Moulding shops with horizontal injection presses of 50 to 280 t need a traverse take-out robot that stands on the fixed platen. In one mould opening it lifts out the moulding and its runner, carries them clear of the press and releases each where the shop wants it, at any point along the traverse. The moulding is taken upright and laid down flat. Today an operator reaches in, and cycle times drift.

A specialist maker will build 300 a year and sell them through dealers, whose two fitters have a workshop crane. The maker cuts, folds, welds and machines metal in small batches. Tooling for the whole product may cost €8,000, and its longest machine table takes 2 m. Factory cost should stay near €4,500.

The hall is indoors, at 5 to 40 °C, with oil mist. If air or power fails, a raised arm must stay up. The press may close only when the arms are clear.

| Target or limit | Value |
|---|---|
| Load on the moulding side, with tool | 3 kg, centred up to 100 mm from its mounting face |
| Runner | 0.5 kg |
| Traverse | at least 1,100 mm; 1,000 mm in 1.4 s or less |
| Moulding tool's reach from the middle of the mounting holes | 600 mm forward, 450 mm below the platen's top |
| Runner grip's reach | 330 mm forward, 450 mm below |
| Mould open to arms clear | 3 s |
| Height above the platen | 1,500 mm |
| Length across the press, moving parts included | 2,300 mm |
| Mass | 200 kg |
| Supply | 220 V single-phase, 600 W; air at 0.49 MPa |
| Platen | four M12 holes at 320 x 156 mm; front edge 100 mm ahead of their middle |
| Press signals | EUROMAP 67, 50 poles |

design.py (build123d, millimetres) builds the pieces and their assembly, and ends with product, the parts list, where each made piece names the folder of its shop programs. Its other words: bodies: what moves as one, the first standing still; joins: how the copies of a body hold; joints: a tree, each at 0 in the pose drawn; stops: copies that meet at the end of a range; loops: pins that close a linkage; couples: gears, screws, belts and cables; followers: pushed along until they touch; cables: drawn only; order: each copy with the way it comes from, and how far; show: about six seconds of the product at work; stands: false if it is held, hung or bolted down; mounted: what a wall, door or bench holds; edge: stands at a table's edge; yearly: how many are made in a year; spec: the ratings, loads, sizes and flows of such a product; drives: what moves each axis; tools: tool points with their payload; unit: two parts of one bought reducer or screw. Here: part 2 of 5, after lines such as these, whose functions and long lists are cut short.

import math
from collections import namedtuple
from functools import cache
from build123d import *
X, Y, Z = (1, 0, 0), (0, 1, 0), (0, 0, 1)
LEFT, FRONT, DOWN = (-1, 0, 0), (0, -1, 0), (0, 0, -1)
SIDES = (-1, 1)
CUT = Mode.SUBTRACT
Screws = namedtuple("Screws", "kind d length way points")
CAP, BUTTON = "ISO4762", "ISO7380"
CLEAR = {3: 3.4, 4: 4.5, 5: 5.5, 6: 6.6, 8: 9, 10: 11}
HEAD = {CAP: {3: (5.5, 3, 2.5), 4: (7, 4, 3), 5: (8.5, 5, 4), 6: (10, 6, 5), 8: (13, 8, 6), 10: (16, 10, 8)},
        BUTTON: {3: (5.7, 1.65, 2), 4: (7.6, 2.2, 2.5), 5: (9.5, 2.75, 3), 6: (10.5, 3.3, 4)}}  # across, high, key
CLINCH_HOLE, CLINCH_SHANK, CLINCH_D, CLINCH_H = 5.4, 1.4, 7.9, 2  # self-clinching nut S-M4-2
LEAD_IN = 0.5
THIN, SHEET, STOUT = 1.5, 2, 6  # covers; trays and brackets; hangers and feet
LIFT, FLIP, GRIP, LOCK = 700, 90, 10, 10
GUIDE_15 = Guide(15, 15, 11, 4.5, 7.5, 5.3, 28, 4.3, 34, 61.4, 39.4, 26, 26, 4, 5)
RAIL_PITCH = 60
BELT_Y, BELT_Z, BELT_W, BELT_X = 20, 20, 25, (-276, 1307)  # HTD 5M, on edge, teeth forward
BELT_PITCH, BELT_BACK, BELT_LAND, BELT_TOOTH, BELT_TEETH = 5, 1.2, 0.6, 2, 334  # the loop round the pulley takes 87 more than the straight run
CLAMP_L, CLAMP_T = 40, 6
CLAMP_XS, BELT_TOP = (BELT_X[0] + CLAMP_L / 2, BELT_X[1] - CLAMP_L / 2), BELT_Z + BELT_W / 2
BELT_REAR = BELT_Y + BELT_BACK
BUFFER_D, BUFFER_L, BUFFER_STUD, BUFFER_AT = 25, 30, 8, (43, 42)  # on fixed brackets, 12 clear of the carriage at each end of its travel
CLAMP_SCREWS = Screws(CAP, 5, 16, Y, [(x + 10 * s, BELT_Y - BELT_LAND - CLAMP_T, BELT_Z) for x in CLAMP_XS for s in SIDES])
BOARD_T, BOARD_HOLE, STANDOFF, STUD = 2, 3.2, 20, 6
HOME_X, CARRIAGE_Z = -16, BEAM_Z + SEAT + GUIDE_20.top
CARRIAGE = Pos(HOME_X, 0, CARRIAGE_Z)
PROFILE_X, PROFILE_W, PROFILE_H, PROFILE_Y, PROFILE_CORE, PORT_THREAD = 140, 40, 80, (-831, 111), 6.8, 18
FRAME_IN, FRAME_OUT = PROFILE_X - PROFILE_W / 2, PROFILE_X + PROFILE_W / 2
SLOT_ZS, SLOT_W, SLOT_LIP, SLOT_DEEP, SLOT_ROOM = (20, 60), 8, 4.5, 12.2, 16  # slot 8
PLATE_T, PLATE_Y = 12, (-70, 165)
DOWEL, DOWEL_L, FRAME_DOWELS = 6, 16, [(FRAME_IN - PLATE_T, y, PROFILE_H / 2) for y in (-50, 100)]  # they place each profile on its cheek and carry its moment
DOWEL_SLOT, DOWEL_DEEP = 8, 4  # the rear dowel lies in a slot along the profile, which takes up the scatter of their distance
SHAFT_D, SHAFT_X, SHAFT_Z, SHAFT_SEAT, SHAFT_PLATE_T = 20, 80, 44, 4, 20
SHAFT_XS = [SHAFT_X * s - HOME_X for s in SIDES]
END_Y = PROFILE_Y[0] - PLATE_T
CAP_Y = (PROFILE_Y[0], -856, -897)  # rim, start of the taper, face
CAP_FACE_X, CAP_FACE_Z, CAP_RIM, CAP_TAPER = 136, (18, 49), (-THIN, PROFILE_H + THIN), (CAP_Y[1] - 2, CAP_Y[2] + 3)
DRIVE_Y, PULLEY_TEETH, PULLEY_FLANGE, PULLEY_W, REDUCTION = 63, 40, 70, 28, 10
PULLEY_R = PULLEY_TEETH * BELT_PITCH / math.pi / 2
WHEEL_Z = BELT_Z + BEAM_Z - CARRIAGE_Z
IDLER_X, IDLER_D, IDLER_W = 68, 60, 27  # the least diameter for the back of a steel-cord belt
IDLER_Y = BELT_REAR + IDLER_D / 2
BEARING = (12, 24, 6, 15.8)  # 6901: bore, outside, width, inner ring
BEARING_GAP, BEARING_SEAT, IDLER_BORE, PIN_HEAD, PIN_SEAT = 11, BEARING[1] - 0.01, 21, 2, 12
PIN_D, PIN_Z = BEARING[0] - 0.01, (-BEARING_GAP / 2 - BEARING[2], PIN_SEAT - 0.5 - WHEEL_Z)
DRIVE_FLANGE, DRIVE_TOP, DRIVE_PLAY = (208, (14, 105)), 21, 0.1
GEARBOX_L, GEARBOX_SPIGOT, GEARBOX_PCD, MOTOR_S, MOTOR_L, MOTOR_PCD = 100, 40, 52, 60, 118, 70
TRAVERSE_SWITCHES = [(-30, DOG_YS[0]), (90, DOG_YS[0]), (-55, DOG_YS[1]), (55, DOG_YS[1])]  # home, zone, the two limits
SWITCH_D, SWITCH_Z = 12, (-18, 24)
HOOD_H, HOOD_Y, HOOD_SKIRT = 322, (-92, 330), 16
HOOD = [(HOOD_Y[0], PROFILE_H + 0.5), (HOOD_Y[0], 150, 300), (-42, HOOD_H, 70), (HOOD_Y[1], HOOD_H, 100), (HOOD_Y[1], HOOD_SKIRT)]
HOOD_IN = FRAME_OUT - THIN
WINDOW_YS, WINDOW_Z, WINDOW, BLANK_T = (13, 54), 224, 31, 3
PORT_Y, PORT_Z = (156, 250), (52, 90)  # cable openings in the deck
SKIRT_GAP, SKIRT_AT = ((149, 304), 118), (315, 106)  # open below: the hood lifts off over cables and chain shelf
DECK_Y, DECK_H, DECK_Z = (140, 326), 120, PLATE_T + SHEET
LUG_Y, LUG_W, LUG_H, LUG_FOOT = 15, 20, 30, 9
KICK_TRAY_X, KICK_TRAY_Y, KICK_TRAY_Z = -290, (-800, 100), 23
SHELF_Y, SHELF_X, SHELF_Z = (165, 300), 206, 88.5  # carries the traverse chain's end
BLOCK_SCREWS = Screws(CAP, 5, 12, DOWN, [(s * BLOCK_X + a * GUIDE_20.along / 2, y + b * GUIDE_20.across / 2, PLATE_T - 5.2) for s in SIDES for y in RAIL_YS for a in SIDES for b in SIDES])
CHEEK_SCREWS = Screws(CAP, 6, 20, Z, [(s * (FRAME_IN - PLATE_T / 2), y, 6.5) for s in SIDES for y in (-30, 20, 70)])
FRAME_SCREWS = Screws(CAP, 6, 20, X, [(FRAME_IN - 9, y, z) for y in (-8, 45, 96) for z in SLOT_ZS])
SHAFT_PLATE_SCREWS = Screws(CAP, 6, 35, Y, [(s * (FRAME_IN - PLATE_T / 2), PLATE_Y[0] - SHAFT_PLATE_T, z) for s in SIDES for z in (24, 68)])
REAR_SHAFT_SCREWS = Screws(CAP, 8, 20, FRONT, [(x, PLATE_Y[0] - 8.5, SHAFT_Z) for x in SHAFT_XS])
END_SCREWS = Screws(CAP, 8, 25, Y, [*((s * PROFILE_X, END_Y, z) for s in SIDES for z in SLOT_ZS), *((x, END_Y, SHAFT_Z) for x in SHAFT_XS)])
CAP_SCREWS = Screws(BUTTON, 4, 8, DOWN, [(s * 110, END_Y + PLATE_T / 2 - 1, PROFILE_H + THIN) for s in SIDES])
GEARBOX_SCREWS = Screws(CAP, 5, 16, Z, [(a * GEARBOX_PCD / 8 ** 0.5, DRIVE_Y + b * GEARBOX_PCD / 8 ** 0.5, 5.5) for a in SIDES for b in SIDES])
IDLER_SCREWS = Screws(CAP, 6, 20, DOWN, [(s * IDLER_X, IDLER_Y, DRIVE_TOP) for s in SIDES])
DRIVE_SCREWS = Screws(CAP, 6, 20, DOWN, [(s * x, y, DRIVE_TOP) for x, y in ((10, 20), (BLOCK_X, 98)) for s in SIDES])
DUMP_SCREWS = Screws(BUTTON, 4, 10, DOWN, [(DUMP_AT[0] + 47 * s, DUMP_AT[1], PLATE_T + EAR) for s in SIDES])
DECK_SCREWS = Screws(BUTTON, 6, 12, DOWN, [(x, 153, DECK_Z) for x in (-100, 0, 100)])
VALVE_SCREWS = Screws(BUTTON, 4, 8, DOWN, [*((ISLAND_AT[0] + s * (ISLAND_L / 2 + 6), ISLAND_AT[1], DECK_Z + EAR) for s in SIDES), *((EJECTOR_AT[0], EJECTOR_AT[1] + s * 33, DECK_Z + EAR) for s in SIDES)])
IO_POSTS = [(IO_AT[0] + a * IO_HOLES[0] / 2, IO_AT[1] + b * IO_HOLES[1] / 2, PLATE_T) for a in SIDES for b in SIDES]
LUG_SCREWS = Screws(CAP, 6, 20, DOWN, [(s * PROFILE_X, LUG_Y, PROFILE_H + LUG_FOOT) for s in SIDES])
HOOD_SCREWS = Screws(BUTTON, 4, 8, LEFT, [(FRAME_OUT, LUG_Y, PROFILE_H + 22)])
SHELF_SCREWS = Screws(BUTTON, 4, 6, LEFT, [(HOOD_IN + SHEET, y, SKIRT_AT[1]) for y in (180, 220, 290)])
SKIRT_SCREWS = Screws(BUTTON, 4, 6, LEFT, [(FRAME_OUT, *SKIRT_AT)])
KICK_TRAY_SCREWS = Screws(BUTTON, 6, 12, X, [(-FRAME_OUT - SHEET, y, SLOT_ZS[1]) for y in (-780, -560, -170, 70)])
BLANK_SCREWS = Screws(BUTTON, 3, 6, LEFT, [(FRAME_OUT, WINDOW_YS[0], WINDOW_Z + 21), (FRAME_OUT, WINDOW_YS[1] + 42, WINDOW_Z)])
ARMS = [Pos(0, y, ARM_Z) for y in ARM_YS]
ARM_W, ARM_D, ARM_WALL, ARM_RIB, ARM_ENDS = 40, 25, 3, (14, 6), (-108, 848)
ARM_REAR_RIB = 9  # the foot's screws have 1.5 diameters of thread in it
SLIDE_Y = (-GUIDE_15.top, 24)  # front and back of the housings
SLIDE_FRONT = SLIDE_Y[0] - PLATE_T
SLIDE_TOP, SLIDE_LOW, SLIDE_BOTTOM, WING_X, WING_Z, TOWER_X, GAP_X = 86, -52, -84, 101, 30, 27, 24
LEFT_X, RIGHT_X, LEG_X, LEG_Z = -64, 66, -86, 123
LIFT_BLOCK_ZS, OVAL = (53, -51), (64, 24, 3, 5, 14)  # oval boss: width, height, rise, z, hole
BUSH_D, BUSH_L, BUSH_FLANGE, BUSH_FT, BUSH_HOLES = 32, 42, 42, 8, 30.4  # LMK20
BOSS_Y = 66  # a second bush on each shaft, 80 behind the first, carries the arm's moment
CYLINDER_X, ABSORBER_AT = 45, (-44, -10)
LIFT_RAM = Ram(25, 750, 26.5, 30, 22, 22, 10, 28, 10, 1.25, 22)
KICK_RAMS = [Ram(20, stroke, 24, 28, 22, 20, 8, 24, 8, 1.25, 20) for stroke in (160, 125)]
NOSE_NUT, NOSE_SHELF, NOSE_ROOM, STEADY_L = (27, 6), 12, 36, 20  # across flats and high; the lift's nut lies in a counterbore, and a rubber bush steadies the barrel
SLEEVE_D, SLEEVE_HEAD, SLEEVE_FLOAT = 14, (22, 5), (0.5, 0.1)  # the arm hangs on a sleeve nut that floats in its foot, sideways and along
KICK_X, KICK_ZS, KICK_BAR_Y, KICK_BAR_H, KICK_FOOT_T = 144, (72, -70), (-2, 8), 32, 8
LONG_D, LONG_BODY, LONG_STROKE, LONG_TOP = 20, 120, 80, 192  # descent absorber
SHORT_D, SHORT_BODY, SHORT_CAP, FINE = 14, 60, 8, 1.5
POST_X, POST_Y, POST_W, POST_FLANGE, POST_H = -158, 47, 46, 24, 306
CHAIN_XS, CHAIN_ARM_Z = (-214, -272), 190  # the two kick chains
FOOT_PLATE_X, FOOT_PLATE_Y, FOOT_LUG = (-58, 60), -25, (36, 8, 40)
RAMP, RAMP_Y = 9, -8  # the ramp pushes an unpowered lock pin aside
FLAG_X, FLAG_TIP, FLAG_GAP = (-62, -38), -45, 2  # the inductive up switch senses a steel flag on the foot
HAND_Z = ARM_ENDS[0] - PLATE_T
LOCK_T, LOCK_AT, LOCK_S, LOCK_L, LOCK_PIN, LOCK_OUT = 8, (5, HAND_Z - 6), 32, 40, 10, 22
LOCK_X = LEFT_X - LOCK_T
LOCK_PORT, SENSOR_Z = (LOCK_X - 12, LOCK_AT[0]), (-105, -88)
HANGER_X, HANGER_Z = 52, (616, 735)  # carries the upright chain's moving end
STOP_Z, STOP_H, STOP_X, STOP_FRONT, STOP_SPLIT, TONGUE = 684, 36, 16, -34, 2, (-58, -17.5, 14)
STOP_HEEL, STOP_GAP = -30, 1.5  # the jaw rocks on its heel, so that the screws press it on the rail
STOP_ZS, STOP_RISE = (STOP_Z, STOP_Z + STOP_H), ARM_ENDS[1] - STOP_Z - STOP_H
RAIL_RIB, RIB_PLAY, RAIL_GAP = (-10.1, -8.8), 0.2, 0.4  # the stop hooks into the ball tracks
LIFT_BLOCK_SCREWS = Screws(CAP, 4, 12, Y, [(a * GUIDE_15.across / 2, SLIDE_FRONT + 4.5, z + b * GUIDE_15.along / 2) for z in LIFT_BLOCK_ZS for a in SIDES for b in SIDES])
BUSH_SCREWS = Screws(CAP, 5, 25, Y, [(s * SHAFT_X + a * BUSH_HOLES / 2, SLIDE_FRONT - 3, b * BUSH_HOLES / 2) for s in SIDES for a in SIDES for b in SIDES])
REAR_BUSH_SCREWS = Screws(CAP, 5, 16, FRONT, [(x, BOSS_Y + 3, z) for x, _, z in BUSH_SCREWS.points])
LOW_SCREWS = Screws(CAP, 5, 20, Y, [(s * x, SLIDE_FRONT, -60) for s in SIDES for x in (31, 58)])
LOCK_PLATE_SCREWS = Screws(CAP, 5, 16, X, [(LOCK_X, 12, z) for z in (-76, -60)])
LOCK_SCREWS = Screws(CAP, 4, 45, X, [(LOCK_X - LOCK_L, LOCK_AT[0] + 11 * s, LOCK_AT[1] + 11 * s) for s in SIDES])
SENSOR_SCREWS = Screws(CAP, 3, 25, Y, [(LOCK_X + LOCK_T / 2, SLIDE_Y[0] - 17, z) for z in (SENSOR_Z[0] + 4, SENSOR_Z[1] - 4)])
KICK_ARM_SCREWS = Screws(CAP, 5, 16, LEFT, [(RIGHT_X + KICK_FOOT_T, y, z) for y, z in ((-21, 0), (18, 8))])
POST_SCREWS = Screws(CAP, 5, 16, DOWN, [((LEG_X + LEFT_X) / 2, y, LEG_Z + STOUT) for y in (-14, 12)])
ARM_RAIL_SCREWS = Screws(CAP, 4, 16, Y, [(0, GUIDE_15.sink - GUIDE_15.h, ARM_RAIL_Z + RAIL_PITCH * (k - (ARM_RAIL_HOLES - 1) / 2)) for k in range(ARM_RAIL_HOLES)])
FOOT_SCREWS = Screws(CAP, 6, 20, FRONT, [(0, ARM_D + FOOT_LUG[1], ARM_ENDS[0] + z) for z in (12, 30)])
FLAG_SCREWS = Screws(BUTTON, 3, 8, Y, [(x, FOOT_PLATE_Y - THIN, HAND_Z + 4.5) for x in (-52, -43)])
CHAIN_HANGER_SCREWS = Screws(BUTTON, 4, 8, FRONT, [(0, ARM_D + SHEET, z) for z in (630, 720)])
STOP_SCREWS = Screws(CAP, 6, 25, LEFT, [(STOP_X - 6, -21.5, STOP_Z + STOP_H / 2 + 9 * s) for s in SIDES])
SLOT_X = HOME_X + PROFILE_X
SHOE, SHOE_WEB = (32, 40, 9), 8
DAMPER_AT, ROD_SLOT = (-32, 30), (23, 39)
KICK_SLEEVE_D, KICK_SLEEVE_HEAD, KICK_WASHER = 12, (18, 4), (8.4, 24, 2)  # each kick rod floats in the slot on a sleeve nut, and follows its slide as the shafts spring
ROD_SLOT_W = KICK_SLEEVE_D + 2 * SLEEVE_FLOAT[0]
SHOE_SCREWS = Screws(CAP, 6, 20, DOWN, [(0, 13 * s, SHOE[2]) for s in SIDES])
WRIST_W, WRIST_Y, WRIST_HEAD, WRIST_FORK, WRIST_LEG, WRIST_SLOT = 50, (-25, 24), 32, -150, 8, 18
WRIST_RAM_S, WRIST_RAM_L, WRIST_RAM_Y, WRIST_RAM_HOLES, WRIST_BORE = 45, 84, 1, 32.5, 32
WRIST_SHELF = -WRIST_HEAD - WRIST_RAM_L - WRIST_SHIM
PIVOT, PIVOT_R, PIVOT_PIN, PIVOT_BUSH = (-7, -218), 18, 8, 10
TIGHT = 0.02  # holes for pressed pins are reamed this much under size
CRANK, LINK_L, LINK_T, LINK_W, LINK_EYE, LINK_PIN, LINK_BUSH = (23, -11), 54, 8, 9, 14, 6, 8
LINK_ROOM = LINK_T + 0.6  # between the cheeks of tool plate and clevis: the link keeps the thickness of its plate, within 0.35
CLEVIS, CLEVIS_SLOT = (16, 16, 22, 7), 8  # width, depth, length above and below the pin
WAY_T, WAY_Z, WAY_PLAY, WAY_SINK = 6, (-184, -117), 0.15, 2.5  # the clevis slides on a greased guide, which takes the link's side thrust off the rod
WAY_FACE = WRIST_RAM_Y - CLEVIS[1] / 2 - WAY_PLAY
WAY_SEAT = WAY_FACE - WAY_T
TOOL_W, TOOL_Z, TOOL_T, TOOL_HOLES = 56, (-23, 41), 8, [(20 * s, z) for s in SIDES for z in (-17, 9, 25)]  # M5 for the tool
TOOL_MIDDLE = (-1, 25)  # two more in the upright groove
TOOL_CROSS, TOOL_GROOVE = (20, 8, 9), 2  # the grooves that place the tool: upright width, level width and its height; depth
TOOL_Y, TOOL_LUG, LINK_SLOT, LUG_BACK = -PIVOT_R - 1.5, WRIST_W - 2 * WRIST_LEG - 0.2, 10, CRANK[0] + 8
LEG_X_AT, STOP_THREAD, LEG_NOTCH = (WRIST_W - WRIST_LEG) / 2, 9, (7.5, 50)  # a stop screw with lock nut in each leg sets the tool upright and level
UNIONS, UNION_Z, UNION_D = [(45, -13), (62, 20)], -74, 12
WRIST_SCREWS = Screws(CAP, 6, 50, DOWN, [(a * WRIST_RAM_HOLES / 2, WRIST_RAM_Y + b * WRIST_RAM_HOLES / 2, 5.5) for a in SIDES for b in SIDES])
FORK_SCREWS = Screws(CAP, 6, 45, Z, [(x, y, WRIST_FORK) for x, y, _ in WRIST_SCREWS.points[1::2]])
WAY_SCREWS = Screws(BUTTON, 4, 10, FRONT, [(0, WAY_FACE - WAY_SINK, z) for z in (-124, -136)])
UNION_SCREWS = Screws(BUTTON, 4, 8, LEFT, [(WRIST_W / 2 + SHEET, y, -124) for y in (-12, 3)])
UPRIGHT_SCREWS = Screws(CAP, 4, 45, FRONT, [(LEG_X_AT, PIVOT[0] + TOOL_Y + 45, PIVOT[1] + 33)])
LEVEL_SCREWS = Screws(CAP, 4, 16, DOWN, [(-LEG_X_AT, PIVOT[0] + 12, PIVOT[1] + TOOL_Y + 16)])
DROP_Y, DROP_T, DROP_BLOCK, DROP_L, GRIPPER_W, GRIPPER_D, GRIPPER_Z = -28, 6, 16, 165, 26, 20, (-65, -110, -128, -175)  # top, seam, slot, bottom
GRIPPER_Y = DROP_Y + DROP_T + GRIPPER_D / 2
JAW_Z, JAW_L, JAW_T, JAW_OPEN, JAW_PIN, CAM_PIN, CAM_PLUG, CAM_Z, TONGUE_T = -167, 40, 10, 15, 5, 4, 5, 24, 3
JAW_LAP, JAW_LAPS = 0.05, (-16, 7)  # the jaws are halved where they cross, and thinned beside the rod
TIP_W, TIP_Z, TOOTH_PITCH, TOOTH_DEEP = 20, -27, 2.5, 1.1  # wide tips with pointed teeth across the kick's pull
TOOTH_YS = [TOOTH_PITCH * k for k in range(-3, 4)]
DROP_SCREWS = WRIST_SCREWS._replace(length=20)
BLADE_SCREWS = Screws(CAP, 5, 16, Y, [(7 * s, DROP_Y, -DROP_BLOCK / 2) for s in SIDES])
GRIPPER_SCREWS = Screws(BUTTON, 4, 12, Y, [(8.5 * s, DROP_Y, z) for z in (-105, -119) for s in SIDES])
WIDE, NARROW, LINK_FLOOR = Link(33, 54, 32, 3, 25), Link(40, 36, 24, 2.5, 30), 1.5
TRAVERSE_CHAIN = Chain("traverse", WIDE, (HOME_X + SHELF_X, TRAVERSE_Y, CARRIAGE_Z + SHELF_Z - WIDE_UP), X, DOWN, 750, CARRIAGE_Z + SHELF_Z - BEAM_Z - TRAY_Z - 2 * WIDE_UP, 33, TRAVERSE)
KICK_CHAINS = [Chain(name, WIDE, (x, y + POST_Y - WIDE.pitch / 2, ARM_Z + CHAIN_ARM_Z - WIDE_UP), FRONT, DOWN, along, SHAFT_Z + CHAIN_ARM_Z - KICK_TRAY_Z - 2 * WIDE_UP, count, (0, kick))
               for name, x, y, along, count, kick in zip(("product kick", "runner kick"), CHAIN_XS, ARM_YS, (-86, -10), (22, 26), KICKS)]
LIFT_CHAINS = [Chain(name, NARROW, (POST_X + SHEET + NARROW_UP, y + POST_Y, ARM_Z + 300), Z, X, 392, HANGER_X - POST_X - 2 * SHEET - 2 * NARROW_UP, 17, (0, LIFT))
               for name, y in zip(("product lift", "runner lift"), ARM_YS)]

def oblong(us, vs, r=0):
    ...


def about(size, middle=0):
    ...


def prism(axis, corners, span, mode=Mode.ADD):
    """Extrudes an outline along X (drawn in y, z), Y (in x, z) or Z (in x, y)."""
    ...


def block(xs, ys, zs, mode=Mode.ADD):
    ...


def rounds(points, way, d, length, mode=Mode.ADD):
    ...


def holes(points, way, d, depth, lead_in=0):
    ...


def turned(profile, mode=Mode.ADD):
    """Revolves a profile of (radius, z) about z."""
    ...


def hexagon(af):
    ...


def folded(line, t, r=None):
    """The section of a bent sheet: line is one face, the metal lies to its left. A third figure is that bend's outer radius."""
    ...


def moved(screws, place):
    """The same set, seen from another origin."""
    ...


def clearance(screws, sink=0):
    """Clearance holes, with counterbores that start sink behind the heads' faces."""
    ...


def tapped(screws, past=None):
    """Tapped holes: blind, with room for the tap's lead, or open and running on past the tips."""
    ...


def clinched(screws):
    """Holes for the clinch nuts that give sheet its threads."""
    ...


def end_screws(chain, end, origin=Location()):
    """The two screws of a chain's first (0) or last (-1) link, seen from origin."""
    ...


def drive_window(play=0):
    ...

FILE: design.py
def make_carriage_plate():
    with BuildPart() as plate:
        prism(Z, oblong(about(2 * FRAME_IN), PLATE_Y, 2), (0, PLATE_T))
        extrude(drive_window(), PLATE_T, dir=Z, mode=CUT)
        clearance(BLOCK_SCREWS, sink=6)
        clearance(CHEEK_SCREWS, sink=7)
        for screws in (DECK_SCREWS, DRIVE_SCREWS, DUMP_SCREWS):
            tapped(screws, past=PLATE_T)
        holes(IO_POSTS, DOWN, 3, PLATE_T)
        holes([(*p, 0) for p in TRAVERSE_SWITCHES], Z, SWITCH_D + 0.5, PLATE_T)
    return plate.part


def make_drive_plate():
    """Carries reducer and idlers. Its body fits the carriage plate's window; four screws from above free it, and the belt is laid round the wheels in the open."""
    with BuildPart() as plate:
        extrude(drive_window(DRIVE_PLAY), PLATE_T, dir=Z)
        prism(Z, oblong(about(DRIVE_FLANGE[0]), DRIVE_FLANGE[1], 4), (PLATE_T, DRIVE_TOP))
        holes([(0, DRIVE_Y, DRIVE_TOP)], DOWN, MOTOR_S + 2, DRIVE_TOP - PLATE_T)
        holes([(0, DRIVE_Y, PLATE_T)], DOWN, GEARBOX_SPIGOT, PLATE_T, LEAD_IN)
        holes([(x, y, 0) for x, y, _ in IDLER_SCREWS.points], Z, BEARING[0], PIN_SEAT, LEAD_IN)
        for screws, sink in ((GEARBOX_SCREWS, 6), (IDLER_SCREWS, 0), (DRIVE_SCREWS, 0)):
            clearance(screws, sink)
    return plate.part


def cheek():
    block((FRAME_IN - PLATE_T, FRAME_IN), (PLATE_Y[0], PROFILE_Y[1]), (PLATE_T, PROFILE_H))
    tapped(CHEEK_SCREWS)
    tapped(SHAFT_PLATE_SCREWS)
    clearance(FRAME_SCREWS, sink=4)
    holes(FRAME_DOWELS, X, DOWEL - TIGHT, PLATE_T)


def make_right_cheek():
    with BuildPart() as plate:
        cheek()
    return plate.part


def make_left_cheek():
    with BuildPart() as plate:
        cheek()
        mirror(about=Plane.YZ, mode=Mode.REPLACE)
    return plate.part


def make_shaft_plate():
    front = PLATE_Y[0] - SHAFT_PLATE_T
    with BuildPart() as plate:
        block((0.5 - FRAME_IN, FRAME_IN - 0.5), (front, PLATE_Y[0]), (2, PROFILE_H - 1))
        holes([(x, front, SHAFT_Z) for x in SHAFT_XS], Y, SHAFT_D, SHAFT_SEAT, LEAD_IN)
        clearance(REAR_SHAFT_SCREWS, sink=9)
        clearance(SHAFT_PLATE_SCREWS)
    return plate.part


def make_end_plate():
    with BuildPart() as plate:
        prism(Y, oblong(about(2 * FRAME_OUT - 2), (1, PROFILE_H), 3), (END_Y, PROFILE_Y[0]))  # 1 clear of the welded cap
        holes([(x, PROFILE_Y[0], SHAFT_Z) for x in SHAFT_XS], FRONT, SHAFT_D, SHAFT_SEAT, LEAD_IN)
        clearance(END_SCREWS)
        tapped(CAP_SCREWS)
    return plate.part


def make_kick_profile():
    """40 x 80, slot 8; its length runs along y from the front end."""
    span = (0, PROFILE_Y[1] - PROFILE_Y[0])
    groove = [(SLOT_W / 2, -1), (SLOT_W / 2, SLOT_LIP), (SLOT_ROOM / 2, SLOT_LIP), (SLOT_ROOM / 2, 8.6), (5, SLOT_DEEP)]
    groove += [(-a, b) for a, b in groove[::-1]]
    (front, rear), fit = (y - PROFILE_Y[0] for _, y, _ in FRAME_DOWELS), DOWEL + TIGHT
    with BuildPart() as profile:
        prism(Y, oblong(about(PROFILE_W), (0, PROFILE_H), 3), span)
        for s in SIDES:
            prism(Y, [(a, PROFILE_H / 2 + s * (PROFILE_H / 2 - b)) for a, b in groove], span, CUT)
            for z in SLOT_ZS:
                prism(Y, [(s * (PROFILE_W / 2 - b), z + a) for a, b in groove], span, CUT)
        prism(Y, oblong(about(PROFILE_W - 6), about(18, PROFILE_H / 2), 2), span, CUT)
        holes([(0, 0, z) for z in SLOT_ZS], Y, PROFILE_CORE, span[1])
        holes([(0, 0, z) for z in SLOT_ZS], Y, END_SCREWS.d, PORT_THREAD)
        holes([(-PROFILE_W / 2, front, PROFILE_H / 2)], X, fit, DOWEL_DEEP)
        prism(X, oblong(about(DOWEL_SLOT, rear), about(fit, PROFILE_H / 2), fit / 2), (-PROFILE_W / 2, DOWEL_DEEP - PROFILE_W / 2), CUT)
    return profile.part


def cap_slope(k, y):
    """The height of the cap's lower (0) or upper (1) slope."""
    return CAP_RIM[k] + (CAP_FACE_Z[k] - CAP_RIM[k]) * (y - CAP_Y[1]) / (CAP_Y[2] - CAP_Y[1])


def nibble(corners):
    """Cuts a slanted flange square to its face."""
    extrude(Face(Wire.make_polygon(corners)), 1.5 * THIN, both=True, mode=CUT)


def make_kick_cap():
    with BuildPart() as cap:
        lower, upper = (list(zip(CAP_Y, (rim, rim, face))) for rim, face in zip(CAP_RIM, CAP_FACE_Z))
        prism(X, folded(upper + lower[::-1], THIN), about(2 * FRAME_OUT))
        for s in SIDES:
            block(sorted((s * CAP_FACE_X, s * FRAME_OUT)), (CAP_Y[2], CAP_TAPER[1]), CAP_RIM, CUT)
            for k in (0, 1):
                corners = [(FRAME_OUT, CAP_TAPER[0]), (CAP_FACE_X, CAP_TAPER[1]), (CAP_FACE_X, CAP_Y[2]), (FRAME_OUT, CAP_Y[2])]
                nibble([(s * x, y, cap_slope(k, y)) for x, y in corners])
        clearance(CAP_SCREWS)
    return cap.part


def kick_cap_side():
    knee, tip = Vector(FRAME_OUT + 0.15, CAP_TAPER[0]), Vector(CAP_FACE_X + 0.15, CAP_TAPER[1])
    prism(Z, folded([(knee.X, CAP_Y[0]), (knee.X, knee.Y), (tip.X, tip.Y)], THIN), CAP_RIM)
    for rim, z in zip(CAP_RIM, (cap_slope(k, tip.Y) for k in (0, 1))):
        nibble([knee + (tip - knee) * 0.02 + (0, 0, rim), tip + (0, 0, z), tip + (0, 0, rim)])


def make_kick_cap_right_side():
    with BuildPart() as side:
        kick_cap_side()
    return side.part


def make_kick_cap_left_side():
    with BuildPart() as side:
        kick_cap_side()
        mirror(about=Plane.YZ, mode=Mode.REPLACE)
    return side.part


def make_kick_tray():
    with BuildPart() as tray:
        floor = KICK_TRAY_Z - SHEET
        prism(Y, folded([(KICK_TRAY_X, floor + 14), (KICK_TRAY_X, floor), (-FRAME_OUT, floor), (-FRAME_OUT, SLOT_ZS[1] + 10)], SHEET), KICK_TRAY_Y)
        clearance(KICK_TRAY_SCREWS)
        for chain in KICK_CHAINS:
            clearance(end_screws(chain, -1, CARRIAGE))
    return tray.part


def make_idler():
    seat = BEARING_GAP / 2
    with BuildPart() as idler:
        half = [(IDLER_BORE / 2, seat), (BEARING_SEAT / 2, seat), (BEARING_SEAT / 2, IDLER_W / 2 - LEAD_IN), (BEARING_SEAT / 2 + LEAD_IN, IDLER_W / 2), (IDLER_D / 2 - LEAD_IN, IDLER_W / 2), (IDLER_D / 2, IDLER_W / 2 - LEAD_IN)]
        turned(half + [(r, -z) for r, z in half[::-1]])
    return idler.part


def make_idler_pin():
    """Its head carries the lower bearing; a screw from above draws it into the drive plate."""
    (low, top), r = PIN_Z, PIN_D / 2
    with BuildPart() as pin:
        turned([(0, low - PIN_HEAD), (BEARING[3] / 2, low - PIN_HEAD), (BEARING[3] / 2, low), (r, low), (r, top - LEAD_IN), (r - LEAD_IN, top), (0, top)])
        tapped(IDLER_SCREWS._replace(points=[(0, 0, DRIVE_TOP - WHEEL_Z)]))
    return pin.part


def make_deck():
    with BuildPart() as deck:
        prism(Y, folded([(-HOOD_IN, DECK_H), (-HOOD_IN, PLATE_T), (HOOD_IN, PLATE_T), (HOOD_IN, DECK_H)], SHEET), DECK_Y)
        prism(X, oblong(PORT_Y, PORT_Z, 4), about(2 * FRAME_OUT), CUT)
        clearance(DECK_SCREWS)
        for screws in (VALVE_SCREWS, SHELF_SCREWS, SKIRT_SCREWS, moved(SKIRT_SCREWS, TURNED_SKIRT)):
            clinched(screws)
    return deck.part


def make_hood():
    with BuildPart() as hood:
        prism(X, folded(HOOD[::-1], THIN), about(2 * HOOD_IN))
    return hood.part


def hood_side(x):
    notch = PROFILE_Y[1] + 1
    prism(X, [*HOOD, (notch, HOOD_SKIRT), (notch, HOOD[0][1], 0.8)], (x, x + THIN))
    prism(X, oblong(SKIRT_GAP[0], (0, SKIRT_GAP[1]), 2), (x, x + THIN), CUT)


def make_hood_right_side():
    with BuildPart() as side:
        hood_side(HOOD_IN)
        for y in WINDOW_YS:
            block((HOOD_IN, FRAME_OUT), about(WINDOW, y), about(WINDOW, WINDOW_Z), CUT)
        for screws in (HOOD_SCREWS, SKIRT_SCREWS, BLANK_SCREWS):
            clearance(screws)
    return side.part


def make_hood_left_side():
    with BuildPart() as side:
        hood_side(-FRAME_OUT)
        clearance(moved(HOOD_SCREWS, TURNED_LUG))
        clearance(moved(SKIRT_SCREWS, TURNED_SKIRT))
    return side.part


def make_window_blank():
    """Lies behind both windows: it shuts the spare one and frames the vacuum switch, clear of its barbs."""
    xs = (HOOD_IN - BLANK_T, HOOD_IN)
    with BuildPart() as blank:
        prism(X, oblong((WINDOW_YS[0] - WINDOW / 2 - 3, BLANK_SCREWS.points[1][1] + 7), about(WINDOW + 22, WINDOW_Z), 3), xs)
        prism(X, oblong(about(WINDOW + 4, WINDOW_YS[1]), about(WINDOW + 4, WINDOW_Z), 1), xs, CUT)
        tapped(BLANK_SCREWS, past=0)
    return blank.part


def make_hood_lug():
    with BuildPart() as lug:
        step, foot = PROFILE_X + 7, PROFILE_H + LUG_FOOT
        prism(Y, [(PROFILE_X - 12, PROFILE_H), (HOOD_IN, PROFILE_H), (HOOD_IN, PROFILE_H + LUG_H), (step, PROFILE_H + LUG_H), (step, foot), (PROFILE_X - 12, foot)], about(LUG_W, LUG_Y))
        clearance(LUG_SCREWS)
        tapped(HOOD_SCREWS, past=6)
    return lug.part


def make_chain_shelf():
    with BuildPart() as shelf:
        prism(Y, folded([(HOOD_IN, SKIRT_GAP[1] - 2), (HOOD_IN, SHELF_Z), (SHELF_X, SHELF_Z)], SHEET), SHELF_Y)
        clearance(SHELF_SCREWS)
        clearance(end_screws(TRAVERSE_CHAIN, 0, CARRIAGE))
    return shelf.part


def shoe(web_corners):
    block(about(SHOE[0]), about(SHOE[1]), (0, SHOE[2]))
    x, z = DAMPER_AT
    prism(Y, [(-SHOE[0] / 2, 0), (SHOE[0] / 2, 0), *web_corners, (x - 11, z + 11, 10), (x - 11, z - 11, 10), (-SHOE[0] / 2, SHOE[2] + 3, 5.5)], about(SHOE_WEB))
    clearance(SHOE_SCREWS)
    holes([(x, -SHOE_WEB / 2, z)], Y, SHORT_D + 0.5, SHOE_WEB)


def make_rod_anchor():
    x = KICK_X - SLOT_X
    with BuildPart() as anchor:
        shoe([(SHOE[0] / 2, SHOE[2] + 2, 5.5), (x + 10, ROD_SLOT[0] - 7, 6), (x + 10, ROD_SLOT[1] + 11, 9)])
        prism(Y, oblong(about(ROD_SLOT_W, x), (ROD_SLOT[0] - ROD_SLOT_W / 2, ROD_SLOT[1] + ROD_SLOT_W / 2), ROD_SLOT_W / 2), about(SHOE_WEB), CUT)
    return anchor.part


def make_absorber_bracket():
    with BuildPart() as bracket:
        shoe([(SHOE[0] / 2, SHOE[2] + 3, 3), (DAMPER_AT[0] + 6, DAMPER_AT[1] + 11, 10)])
    return bracket.part


# ---------------------------------------------------------------- slides
def make_slide_plate():
    right = [(RIGHT_X, SLIDE_BOTTOM, 3), (RIGHT_X, SLIDE_LOW, 3), (TOWER_X, SLIDE_LOW, 6), (TOWER_X, -WING_Z, 6), (WING_X, -WING_Z, 5), (WING_X, WING_Z, 5), (TOWER_X, WING_Z, 8), (TOWER_X, SLIDE_TOP, 3)]
    width, height, rise, z, hole = OVAL
    with BuildPart() as plate:
        prism(Y, right + [(max(-x, LEFT_X) if x == RIGHT_X else -x, *rest) for x, *rest in right[::-1]], (SLIDE_FRONT, SLIDE_Y[0]))
        prism(Y, [(-width / 2 - 9, z, 8), (0, z - height / 2 - 3, 30), (width / 2 + 9, z, 8), (0, z + height / 2 + 3, 30)], (SLIDE_FRONT - rise, SLIDE_FRONT))
        holes([(0, SLIDE_FRONT - rise, z)], Y, hole, PLATE_T + rise)  # a key reaches the rail's screws here
        holes([(s * SHAFT_X, SLIDE_FRONT, 0) for s in SIDES], Y, BUSH_D, PLATE_T, LEAD_IN)  # the front bushes pilot the housings in these bores
        clearance(LIFT_BLOCK_SCREWS, sink=5)
        clearance(BUSH_SCREWS)
        clearance(LOW_SCREWS)
    return plate.part


def bush_seats(x):
    """One bore through housing and boss holds both bushes of a shaft in line."""
    prism(Y, oblong(about(BUSH_FLANGE, x), about(BUSH_FLANGE), 5), (SLIDE_Y[1], BOSS_Y))
    holes([(x, SLIDE_Y[0], 0)], Y, BUSH_D, BOSS_Y - SLIDE_Y[0], LEAD_IN)
    holes([(x, BOSS_Y, 0)], FRONT, BUSH_D, 2 * LEAD_IN, LEAD_IN)
    tapped(BUSH_SCREWS)
    tapped(REAR_BUSH_SCREWS)


def make_left_housing():
    with BuildPart() as housing:
        prism(Y, [(-WING_X, -WING_Z, 5), (-GAP_X, -WING_Z), (-GAP_X, SLIDE_TOP), (LEFT_X, SLIDE_TOP, 7.5), (LEFT_X, LEG_Z), (LEG_X, LEG_Z), (LEG_X, WING_Z, 7.5), (-WING_X, WING_Z, 5)], SLIDE_Y)
        bush_seats(-SHAFT_X)
        tapped(POST_SCREWS)
        holes([(*ABSORBER_AT, SLIDE_TOP)], DOWN, LONG_D, 25)  # M20 x 1.5
        holes([(*ABSORBER_AT, -WING_Z)], Z, LONG_D + 1, SLIDE_TOP + WING_Z - 25)
    return housing.part


def make_right_housing():
    with BuildPart() as housing:
        prism(Y, [(GAP_X, -WING_Z), (WING_X, -WING_Z, 5), (WING_X, WING_Z, 5), (RIGHT_X, WING_Z, 7.5), (RIGHT_X, SLIDE_TOP), (GAP_X, SLIDE_TOP)], SLIDE_Y)
        bush_seats(SHAFT_X)
        holes([(CYLINDER_X, 0, SLIDE_TOP)], DOWN, LIFT_RAM.cap + 1, SLIDE_TOP + WING_Z)
        tapped(moved(KICK_ARM_SCREWS, Pos(0, 0, KICK_ZS[0])))
    return housing.part


def make_buffer_block():
    with BuildPart() as mount:
        block((LEFT_X, -GAP_X), SLIDE_Y, (SLIDE_BOTTOM, SLIDE_LOW))
        holes([(*ABSORBER_AT, SLIDE_LOW)], DOWN, SHORT_D + 0.5, SLIDE_LOW - SLIDE_BOTTOM)
        tapped(LOW_SCREWS)
        tapped(LOCK_PLATE_SCREWS)
    return mount.part


def make_cylinder_foot():
    with BuildPart() as foot:
        block((GAP_X, RIGHT_X), SLIDE_Y, (SLIDE_BOTTOM, SLIDE_LOW))
        holes([(CYLINDER_X, 0, SLIDE_LOW)], DOWN, LIFT_RAM.nose + 0.5, NOSE_SHELF)
        holes([(CYLINDER_X, 0, SLIDE_BOTTOM)], Z, NOSE_ROOM, SLIDE_LOW - SLIDE_BOTTOM - NOSE_SHELF)
        tapped(LOW_SCREWS)
        tapped(moved(KICK_ARM_SCREWS, Pos(0, 0, KICK_ZS[1])))
    return foot.part


def make_lock_plate():
    with BuildPart() as plate:
        bottom = LOCK_AT[1] - LOCK_S / 2 - 3
        prism(X, [(SLIDE_Y[0], SLIDE_LOW), (SLIDE_Y[0], -112, 5), (LOCK_AT[0] - LOCK_S / 2 - 3, bottom, 5), (SLIDE_Y[1], bottom, 5), (SLIDE_Y[1], SLIDE_LOW)], (LOCK_X, LEFT_X))
        holes([(LOCK_X, *LOCK_AT)], X, LOCK_PIN + 0.2, LOCK_T)
        clearance(LOCK_PLATE_SCREWS)
        tapped(LOCK_SCREWS, past=4)
        tapped(SENSOR_SCREWS)
    return plate.part


def make_kick_arm():
    with BuildPart() as arm:
        block((RIGHT_X, RIGHT_X + KICK_FOOT_T), SLIDE_Y, about(KICK_BAR_H))
        prism(Y, [(RIGHT_X, -KICK_BAR_H / 2), (KICK_X + KICK_BAR_H / 2, -KICK_BAR_H / 2, 6), (KICK_X + KICK_BAR_H / 2, KICK_BAR_H / 2, 6), (RIGHT_X, KICK_BAR_H / 2)], KICK_BAR_Y)
        holes([(KICK_X, KICK_BAR_Y[0], 0)], Y, KICK_RAMS[0].nose + 0.5, KICK_BAR_Y[1] - KICK_BAR_Y[0])
        clearance(KICK_ARM_SCREWS)
    return arm.part


def make_post_foot():
    (near, far), front = about(POST_W, POST_Y), SLIDE_Y[0] + 4
    with BuildPart() as foot:
        prism(Z, [(POST_X, near, 4), (POST_X + POST_FLANGE, near), (LEG_X - 6, front, 6), (LEFT_X, front, 3), (LEFT_X, SLIDE_Y[1], 6), (LEG_X - 24, far, 6), (POST_X, far, 4)], (LEG_Z, LEG_Z + STOUT))
        clearance(POST_SCREWS)
    return foot.part


def make_chain_post():
    near, far = about(POST_W, POST_Y)
    tip = POST_X + POST_FLANGE
    with BuildPart() as post:
        prism(Z, folded([(tip, far), (POST_X, far), (POST_X, near), (tip, near)], SHEET), (LEG_Z + STOUT, POST_H))
        prism(Y, [(tip + 1, POST_H - 55), (tip + 1, POST_H + 1), (POST_X + 12, POST_H + 1)], (near, far), CUT)
        clearance(end_screws(LIFT_CHAINS[0], 0, ARMS[0]))
    return post.part


def chain_arm(k):
    """An angle, welded by its end to the flat of the post's web."""
    near, far = about(POST_W - 4 * SHEET, POST_Y)
    prism(X, folded([(near, CHAIN_ARM_Z + 17), (near, CHAIN_ARM_Z), (far, CHAIN_ARM_Z)], SHEET), (CHAIN_XS[k] - WIDE.w / 2, POST_X))
    clearance(end_screws(KICK_CHAINS[k], 0, ARMS[k]))


def make_product_chain_arm():
    with BuildPart() as arm:
        chain_arm(0)
    return arm.part


def make_runner_chain_arm():
    with BuildPart() as arm:
        chain_arm(1)
    return arm.part


# ---------------------------------------------------------------- arms
def make_arm_profile():
    wall, (rib, thick) = ARM_W / 2 - ARM_WALL, ARM_RIB
    room = [(rib / 2, thick), (rib / 2 + 2, ARM_WALL), (wall, ARM_WALL), (wall, ARM_D - ARM_WALL), (rib / 2 + 4, ARM_D - ARM_WALL), (rib / 2, ARM_D - ARM_REAR_RIB)]
    with BuildPart() as profile:
        prism(Z, oblong(about(ARM_W), (0, ARM_D), 2), ARM_ENDS)
        prism(Z, room + [(-x, y) for x, y in room[::-1]], ARM_ENDS, CUT)
        for s in SIDES:
            prism(Z, [(s * (ARM_W / 2 - 0.8), ARM_D / 2), (s * ARM_W / 2, ARM_D / 2 - 1.5), (s * ARM_W / 2, ARM_D / 2 + 1.5)], ARM_ENDS, CUT)
        for screws in (ARM_RAIL_SCREWS, FOOT_SCREWS, CHAIN_HANGER_SCREWS):
            tapped(screws, past=4)
    return profile.part


def make_arm_foot():
    width, thick, high = FOOT_LUG
    (left, right), back, top = FOOT_PLATE_X, ARM_D + thick, ARM_ENDS[0]
    with BuildPart() as foot:
        prism(Z, [(left, FOOT_PLATE_Y, 3), (right, FOOT_PLATE_Y, 8), (right, back, 8), (left, back, 8)], (HAND_Z, top))
        prism(Y, [(left, top - RAMP), (left + RAMP, top), (left, top)], (RAMP_Y, back), CUT)
        block(about(width), (ARM_D, ARM_D + thick), (HAND_Z, ARM_ENDS[0] + high))
        holes([(CYLINDER_X, 0, HAND_Z)], Z, SLEEVE_D + 2 * SLEEVE_FLOAT[0], PLATE_T)
        clearance(moved(WRIST_SCREWS, Pos(0, 0, HAND_Z)), sink=7)
        clearance(FOOT_SCREWS)
        tapped(FLAG_SCREWS)
    return foot.part

def make_switch_flag():
    top = SENSOR_Z[0] - FLAG_GAP
    with BuildPart() as flag:
        prism(X, folded([(FOOT_PLATE_Y, HAND_Z), (FOOT_PLATE_Y, top), (FLAG_TIP, top)], THIN), FLAG_X)
        clearance(FLAG_SCREWS)
    return flag.part


def sleeve_nut(head, d, plate, ram):
    """Origin on its head's shoulder. It is locked on a cylinder's rod, with a washer and a nut, and leaves the plate between them free."""
    (af, high), r, top = head, d / 2, plate + SLEEVE_FLOAT[1]
    prism(Z, hexagon(af), (-high, 0))
    turned([(0, 0), (r, 0), (r, top - LEAD_IN), (r - LEAD_IN, top), (0, top)])
    holes([(0, 0, top)], DOWN, ram.thread, top + high)


def make_rod_sleeve():
    with BuildPart() as sleeve:
        sleeve_nut(SLEEVE_HEAD, SLEEVE_D, PLATE_T, LIFT_RAM)  # M10 x 1.25
    return sleeve.part


def make_kick_sleeve():
    with BuildPart() as sleeve:
        sleeve_nut(KICK_SLEEVE_HEAD, KICK_SLEEVE_D, SHOE_WEB, KICK_RAMS[0])  # M8
    return sleeve.part


def make_chain_hanger():
    with BuildPart() as hanger:
        prism(Z, folded([(-ARM_W / 2 + 2, ARM_D), (HANGER_X, ARM_D), (HANGER_X, POST_Y + NARROW.w / 2)], SHEET), HANGER_Z)
        clearance(CHAIN_HANGER_SCREWS)
        clearance(end_screws(LIFT_CHAINS[0], -1, ARMS[0]))
    return hanger.part


def rail_jaw(s, split):
    """One half of the stop: it bears on the rail's flank, and a rib hooks into the ball track."""
    flank, rib, (front, back) = s * GUIDE_15.w / 2, s * (GUIDE_15.waist / 2 + RIB_PLAY), RAIL_RIB
    prism(Z, [(s * STOP_X, -1), (flank, -1), (flank, back), (rib, back), (rib, front), (flank, front), (flank, -GUIDE_15.h - RAIL_GAP),
              (split, -GUIDE_15.h - RAIL_GAP), (split, STOP_FRONT), (s * STOP_X, STOP_FRONT, 3 * (s < 0))], STOP_ZS)


def make_stop_body():
    tip, front, high = TONGUE
    with BuildPart() as stop:
        rail_jaw(-1, STOP_SPLIT)
        prism(Z, [(-STOP_X, -1), (tip, -1, 8), (tip, front, 8), (-STOP_X, front, 4.5), (-STOP_X, front - 5), (-STOP_X + 2, front - 5), (-STOP_X + 2, -1)], (STOP_Z, STOP_Z + high))
        tapped(STOP_SCREWS, past=7)
    return stop.part


def make_stop_jaw():
    with BuildPart() as jaw:
        rail_jaw(1, STOP_SPLIT)
        block((STOP_SPLIT, STOP_SPLIT + STOP_GAP), (STOP_HEEL, 0), STOP_ZS, CUT)
        clearance(STOP_SCREWS, sink=7)
    return jaw.part


# ---------------------------------------------------------------- wrist and gripper
def make_wrist_body():
    (front, back), (y, z) = WRIST_Y, PIVOT
    wall, seat = WRIST_RAM_Y - WRIST_RAM_S / 2, STOP_THREAD - PIVOT_R
    with BuildPart() as body:
        prism(X, [(front, 0), (back, 0), (back, -WRIST_HEAD), (wall, -WRIST_HEAD), (wall, WRIST_SHELF), (back, WRIST_SHELF), (back, WRIST_FORK), (y + PIVOT_R, WRIST_FORK),
                  (y + PIVOT_R, z - PIVOT_R), (front, z - PIVOT_R, PIVOT_R)], about(WRIST_W))
        block(about(WRIST_SLOT), (WAY_SEAT, back), (WRIST_FORK - 1, WRIST_SHELF), CUT)
        prism(Y, oblong(about(WRIST_W - 2 * WRIST_LEG), (z - 2 * PIVOT_R, WRIST_FORK), 7.5), WRIST_Y, CUT)
        block(about(WRIST_LEG, -LEG_X_AT), (y + LEG_NOTCH[0], back), (z + seat, z + LEG_NOTCH[1]), CUT)
        holes([(-WRIST_W / 2, y, z)], X, PIVOT_BUSH, WRIST_W)
        clearance(WRIST_SCREWS)
        clearance(FORK_SCREWS)
        clearance(UPRIGHT_SCREWS._replace(length=UPRIGHT_SCREWS.points[0][1] - y - seat))
        tapped(UNION_SCREWS)
        tapped(WAY_SCREWS)
        for screws in (UPRIGHT_SCREWS, LEVEL_SCREWS):
            tapped(screws, past=0)
    return body.part


def make_tool_plate():
    face, (upright, level, height) = TOOL_Y - TOOL_T, TOOL_CROSS
    with BuildPart() as plate:
        prism(Y, oblong(about(TOOL_W), TOOL_Z, 3), (face, TOOL_Y))
        holes([(0, TOOL_Y, TOOL_Z[1] + 2)], FRONT, 20, TOOL_T)
        block(about(upright), (face, face + TOOL_GROOVE), TOOL_Z, CUT)
        block(about(TOOL_W), (face, face + TOOL_GROOVE), about(level, height), CUT)
        prism(X, [(TOOL_Y, 9), (12, 9, 8), (LUG_BACK, CRANK[1] + 6, 6), (LUG_BACK, TOOL_Z[0], 6), (TOOL_Y, TOOL_Z[0])], about(TOOL_LUG))
        block(about(LINK_ROOM), (LINK_SLOT, LUG_BACK), TOOL_Z, CUT)
        holes([(-TOOL_LUG / 2, 0, 0)], X, PIVOT_PIN - TIGHT, TOOL_LUG)
        holes([(-TOOL_LUG / 2, *CRANK)], X, LINK_PIN - TIGHT, TOOL_LUG)
        holes([(x, TOOL_Y, z) for x, z in (*TOOL_HOLES, (0, TOOL_MIDDLE[1]))], FRONT, 5, TOOL_T)
        tapped(Screws(CAP, 5, TOOL_T, Y, [(0, face + TOOL_GROOVE, TOOL_MIDDLE[0])]))
    return plate.part


def make_wrist_link():
    with BuildPart() as link:
        prism(X, oblong(about(LINK_EYE), (-LINK_EYE / 2, LINK_L + LINK_EYE / 2), LINK_EYE / 2), about(LINK_T))
        for s in SIDES:
            prism(X, oblong(sorted((s * LINK_W / 2, s * 2 * LINK_EYE)), (LINK_EYE / 2, LINK_L - LINK_EYE / 2), 6), about(LINK_T), CUT)
        holes([(-LINK_T / 2, 0, z) for z in (0, LINK_L)], X, LINK_BUSH, LINK_T)
    return link.part


def make_rod_clevis():
    width, depth, above, below = CLEVIS
    with BuildPart() as clevis:
        prism(X, [(-depth / 2, above), (-depth / 2, -below, 5), (depth / 2, -below, 5), (depth / 2, above)], about(width))
        block(about(LINK_ROOM), about(depth), (-below, CLEVIS_SLOT), CUT)
        holes([(-width / 2, 0, 0)], X, LINK_PIN - TIGHT, width)
        holes([(0, 0, above)], DOWN, 8, above - CLEVIS_SLOT)
    return clevis.part


def make_clevis_guide():
    with BuildPart() as guide:
        block(about(CLEVIS[0]), (WAY_SEAT, WAY_FACE), WAY_Z)
        clearance(WAY_SCREWS, sink=WAY_SINK)
    return guide.part


def make_union_bracket():
    with BuildPart() as bracket:
        prism(Y, folded([(74, UNION_Z), (WRIST_W / 2, UNION_Z), (WRIST_W / 2, -132)], SHEET), (-24, 31))
        holes([(x, y, UNION_Z) for x, y in UNIONS], DOWN, UNION_D + 0.3, SHEET)
        clearance(UNION_SCREWS)
    return bracket.part


def make_gripper_bracket():
    side = [(WRIST_W / 2, 0), (WRIST_W / 2, -30), (GRIPPER_W / 2 + 1, GRIPPER_Z[1] + 15), (GRIPPER_W / 2 + 1, -DROP_L, 5)]
    with BuildPart() as bracket:
        prism(Y, side + [(-x, *rest) for x, *rest in side[::-1]], (DROP_Y, DROP_Y + DROP_T))
        clearance(BLADE_SCREWS)
        clearance(GRIPPER_SCREWS)
    return bracket.part


def make_gripper_block():
    with BuildPart() as mount:
        block(about(WRIST_W), (DROP_Y + DROP_T, WRIST_Y[1]), (-DROP_BLOCK, 0))
        tapped(DROP_SCREWS, past=DROP_BLOCK)
        tapped(BLADE_SCREWS)
    return mount.part


def make_gripper_housing():
    _, top, slot, bottom = GRIPPER_Z
    back = GRIPPER_Y + GRIPPER_D / 2
    with BuildPart() as housing:
        prism(Y, [(-GRIPPER_W / 2, top), (-GRIPPER_W / 2, bottom, 8), (GRIPPER_W / 2, bottom, 8), (GRIPPER_W / 2, top)], about(GRIPPER_D, GRIPPER_Y))
        prism(X, oblong(about(JAW_T + 0.2, GRIPPER_Y), (bottom - 10, slot), 4.5), about(GRIPPER_W), CUT)
        holes([(0, GRIPPER_Y, top)], DOWN, 8.5, top - slot + 4)
        holes([(0, back, JAW_Z)], FRONT, JAW_PIN - TIGHT, GRIPPER_D)
        holes([(0, back, JAW_Z + CAM_Z)], FRONT, CAM_PLUG, GRIPPER_D / 2)  # the cam pin goes in here, and a self-locking set screw, flush inside, shuts it in
        tapped(GRIPPER_SCREWS._replace(points=GRIPPER_SCREWS.points[2:]))
    return housing.part


def cam_end():
    """Where the cam pin lies in the jaw's slot when the jaw is open."""
    return (CAM_Z - GRIP) * math.sin(math.radians(JAW_OPEN)), (CAM_Z - GRIP) * math.cos(math.radians(JAW_OPEN))


def make_jaw():
    """Origin on the pivot. Two cross like pliers; the rod's pin runs in the slots of their tails."""
    half, (x, z) = JAW_T / 2, cam_end()
    with BuildPart() as jaw:
        prism(Y, [(JAW_LAP, -JAW_L), (5, -JAW_L, 2), (11, -22, 6), (9, 10, 6), (7, CAM_Z + 6, 4), (-6, CAM_Z + 6, 4), (-6, -4, 5), (3, -13, 4), (3, -23, 4), (JAW_LAP, TIP_Z)], about(TIP_W))
        for s in SIDES:
            block(about(30), sorted((s * half, s * TIP_W / 2)), (TIP_Z, CAM_Z + 6), CUT)
        for y in TOOTH_YS:
            prism(Z, [(JAW_LAP, y - TOOTH_DEEP), (JAW_LAP + TOOTH_DEEP, y), (JAW_LAP, y + TOOTH_DEEP)], (-JAW_L, TIP_Z + 3), CUT)
        block(about(30), (-half, JAW_LAP), (JAW_LAPS[0], CAM_Z + 6), CUT)
        block(about(30), (0, TONGUE_T / 2 + 0.1), (JAW_LAPS[1], CAM_Z + 6), CUT)
        holes([(0, 0, 0)], Y, JAW_PIN + 0.03, half)
        with BuildSketch(Plane.XZ):
            with Locations((x / 2, (z + CAM_Z) / 2)):
                SlotCenterToCenter(math.hypot(x, CAM_Z - z) + 1, CAM_PIN + 0.1, rotation=math.degrees(math.atan2(z - CAM_Z, x)))
        extrude(amount=half, both=True, mode=CUT)
    return jaw.part


# ---------------------------------------------------------------- bought parts, to their catalogue sizes
@cache
def make_screw(kind, d, length):
    across, high, key = HEAD[kind][d]
    head = [(across / 2, high - d / 10), (across / 2 - d / 10, high)] if kind == CAP else [(across / 2, 0.15 * high), (0.4 * across, 0.6 * high), (0.22 * across, high)]
    with BuildPart() as screw:
        turned([(0, -length), (0.38 * d, -length), (d / 2, 0.12 * d - length), (d / 2, 0), (across / 2, 0), *head, (0, high)])
        prism(Z, hexagon(key), (0.45 * high, high), CUT)
    return screw.part


@cache
def make_nut(d, af, high):
    with BuildPart() as nut:
        prism(Z, hexagon(af), (0, high))
        holes([(0, 0, 0)], Z, d, high)
    return nut.part


def make_clinch_nut(d=4):
    shank = (CLINCH_HOLE + TIGHT) / 2
    with BuildPart() as nut:
        turned([(d / 2, -CLINCH_SHANK), (shank, -CLINCH_SHANK), (shank, 0), (CLINCH_D / 2, 0), (CLINCH_D / 2, CLINCH_H), (d / 2, CLINCH_H)])
    return nut.part


@cache
def make_dowel(d, length):
    with BuildPart() as pin:
        turned([(0, 0), (0.4 * d, 0), (d / 2, d / 10), (d / 2, length - d / 10), (0.4 * d, length), (0, length)])
    return pin.part


@cache
def make_sleeve(bore, d, length):
    with BuildPart() as sleeve:
        turned(oblong((bore / 2, d / 2), (0, length)))
    return sleeve.part


@cache
def make_slot_nut():
    """Origin on the profile's face, the slot along x."""
    with BuildPart() as nut:
        side = [(3.9, 1.2 - SLOT_LIP), (3.9, -SLOT_LIP), (6.75, -SLOT_LIP), (6.75, -SLOT_LIP - 4), (4.5, -SLOT_LIP - 6.4)]
        prism(X, side + [(-y, z) for y, z in side[::-1]], about(20))
        holes([(0, 0, 0)], DOWN, 6, SLOT_DEEP)
    return nut.part


@cache
def make_standoff(length):
    with BuildPart() as post:
        prism(Z, hexagon(5.5), (0, length))
        rounds([(0, 0, 0)], DOWN, 3, STUD)
        holes([(0, 0, length)], DOWN, 3, 7)
    return post.part


def rail_section(guide, play=0):
    w, n, h = guide.w / 2 + play, guide.waist / 2 + play, guide.h
    side = [(w, -play), (w, h * 0.45), (n, h * 0.58), (n, h * 0.68), (w, h * 0.8), (w, h * 0.95 + play), (w - h * 0.05, h + play)]
    return side + [(-y, z) for y, z in side[::-1]]


@cache
def make_rail(guide, length, count):
    tops = [(RAIL_PITCH * (k - (count - 1) / 2), 0, guide.h) for k in range(count)]
    with BuildPart() as rail:
        prism(X, rail_section(guide), about(length))
        holes(tops, DOWN, guide.hole, guide.h)
        holes(tops, DOWN, guide.head, guide.sink)
    return rail.part


def block_holes(guide):
    return [(a * guide.along / 2, b * guide.across / 2, guide.top) for a in SIDES for b in SIDES]


@cache
def make_guide_block(guide):
    with BuildPart() as runner:
        block(about(guide.steel), about(guide.wide), (guide.gap, guide.top))
        block(about(guide.long), about(guide.wide - 1), (guide.gap, guide.top - 1))  # end caps and seals
        for d, length in ((5.5, 3), (3, 6), (4.5, 9)):  # grease nipple
            rounds([(guide.long / 2 + length - 3, 0, guide.top - 5)], X, d, 3)
        prism(X, rail_section(guide, 0.04), about(guide.long), CUT)
        holes(block_holes(guide), DOWN, guide.thread, guide.deep)
    return runner.part


def belt_face(xs, y, from_right=False):
    """The toothed face of the belt between two x, its land at y; the teeth are counted from one end."""
    flank, count = ((-1.6, 0), (-1, BELT_TOOTH), (1, BELT_TOOTH), (1.6, 0)), int((xs[1] - xs[0]) // BELT_PITCH)
    start = xs[1] - count * BELT_PITCH if from_right else xs[0]
    return [(xs[0], y), *((start + (k + 0.5) * BELT_PITCH + u, y - v) for k in range(count) for u, v in flank), (xs[1], y)]


def make_belt():
    left, right = belt_face((BELT_X[0], HOME_X), BELT_Y - BELT_LAND), belt_face((HOME_X, BELT_X[1]), BELT_Y - BELT_LAND, True)
    with BuildPart() as belt:
        prism(Z, [*left[:-1], *right[1:], (BELT_X[1], BELT_REAR), (BELT_X[0], BELT_REAR)], about(BELT_W, BELT_Z))
        clearance(CLAMP_SCREWS)
    return belt.part


def make_belt_loop():
    thick = BELT_BACK + BELT_LAND
    small, large = IDLER_D / 2 + thick / 2 + 0.02, PULLEY_R - BELT_LAND + thick / 2 + 0.02
    rise = DRIVE_Y - IDLER_Y
    leave = math.atan2(rise, IDLER_X) - math.acos((small + large) / math.hypot(IDLER_X, rise))
    start = math.radians(-65)
    on_idler = [(small * math.cos(a) - IDLER_X, IDLER_Y + small * math.sin(a)) for a in (start, (start + leave) / 2, leave)]
    on_pulley = (-large * math.cos(leave), DRIVE_Y - large * math.sin(leave))
    with BuildPart() as loop:
        with BuildSketch(Plane.XY.offset(WHEEL_Z)):
            with BuildLine():
                for s in SIDES:
                    ThreePointArc(*((s * x, y) for x, y in on_idler))
                    Line(*((s * x, y) for x, y in (on_idler[-1], on_pulley)))
                ThreePointArc(on_pulley, (0, DRIVE_Y + large), (-on_pulley[0], on_pulley[1]))
            trace(line_width=thick)
        extrude(amount=BELT_W / 2, both=True)
    return loop.part


@cache
def make_belt_clamp():
    with BuildPart() as clamp:
        prism(Z, [*belt_face(about(CLAMP_L), 0), (CLAMP_L / 2, -CLAMP_T), (-CLAMP_L / 2, -CLAMP_T)], about(BELT_W))
        holes([(x - CLAMP_XS[0], 0, 0) for x, _, _ in CLAMP_SCREWS.points[:2]], FRONT, CLEAR[5], CLAMP_T)
    return clamp.part


@cache
def make_buffer():
    with BuildPart() as buffer:
        turned([(0, -10), (BUFFER_STUD / 2, -10), (BUFFER_STUD / 2, 0), (BUFFER_D / 2, 0), (BUFFER_D / 2, BUFFER_L, 3), (0, BUFFER_L)])
    return buffer.part
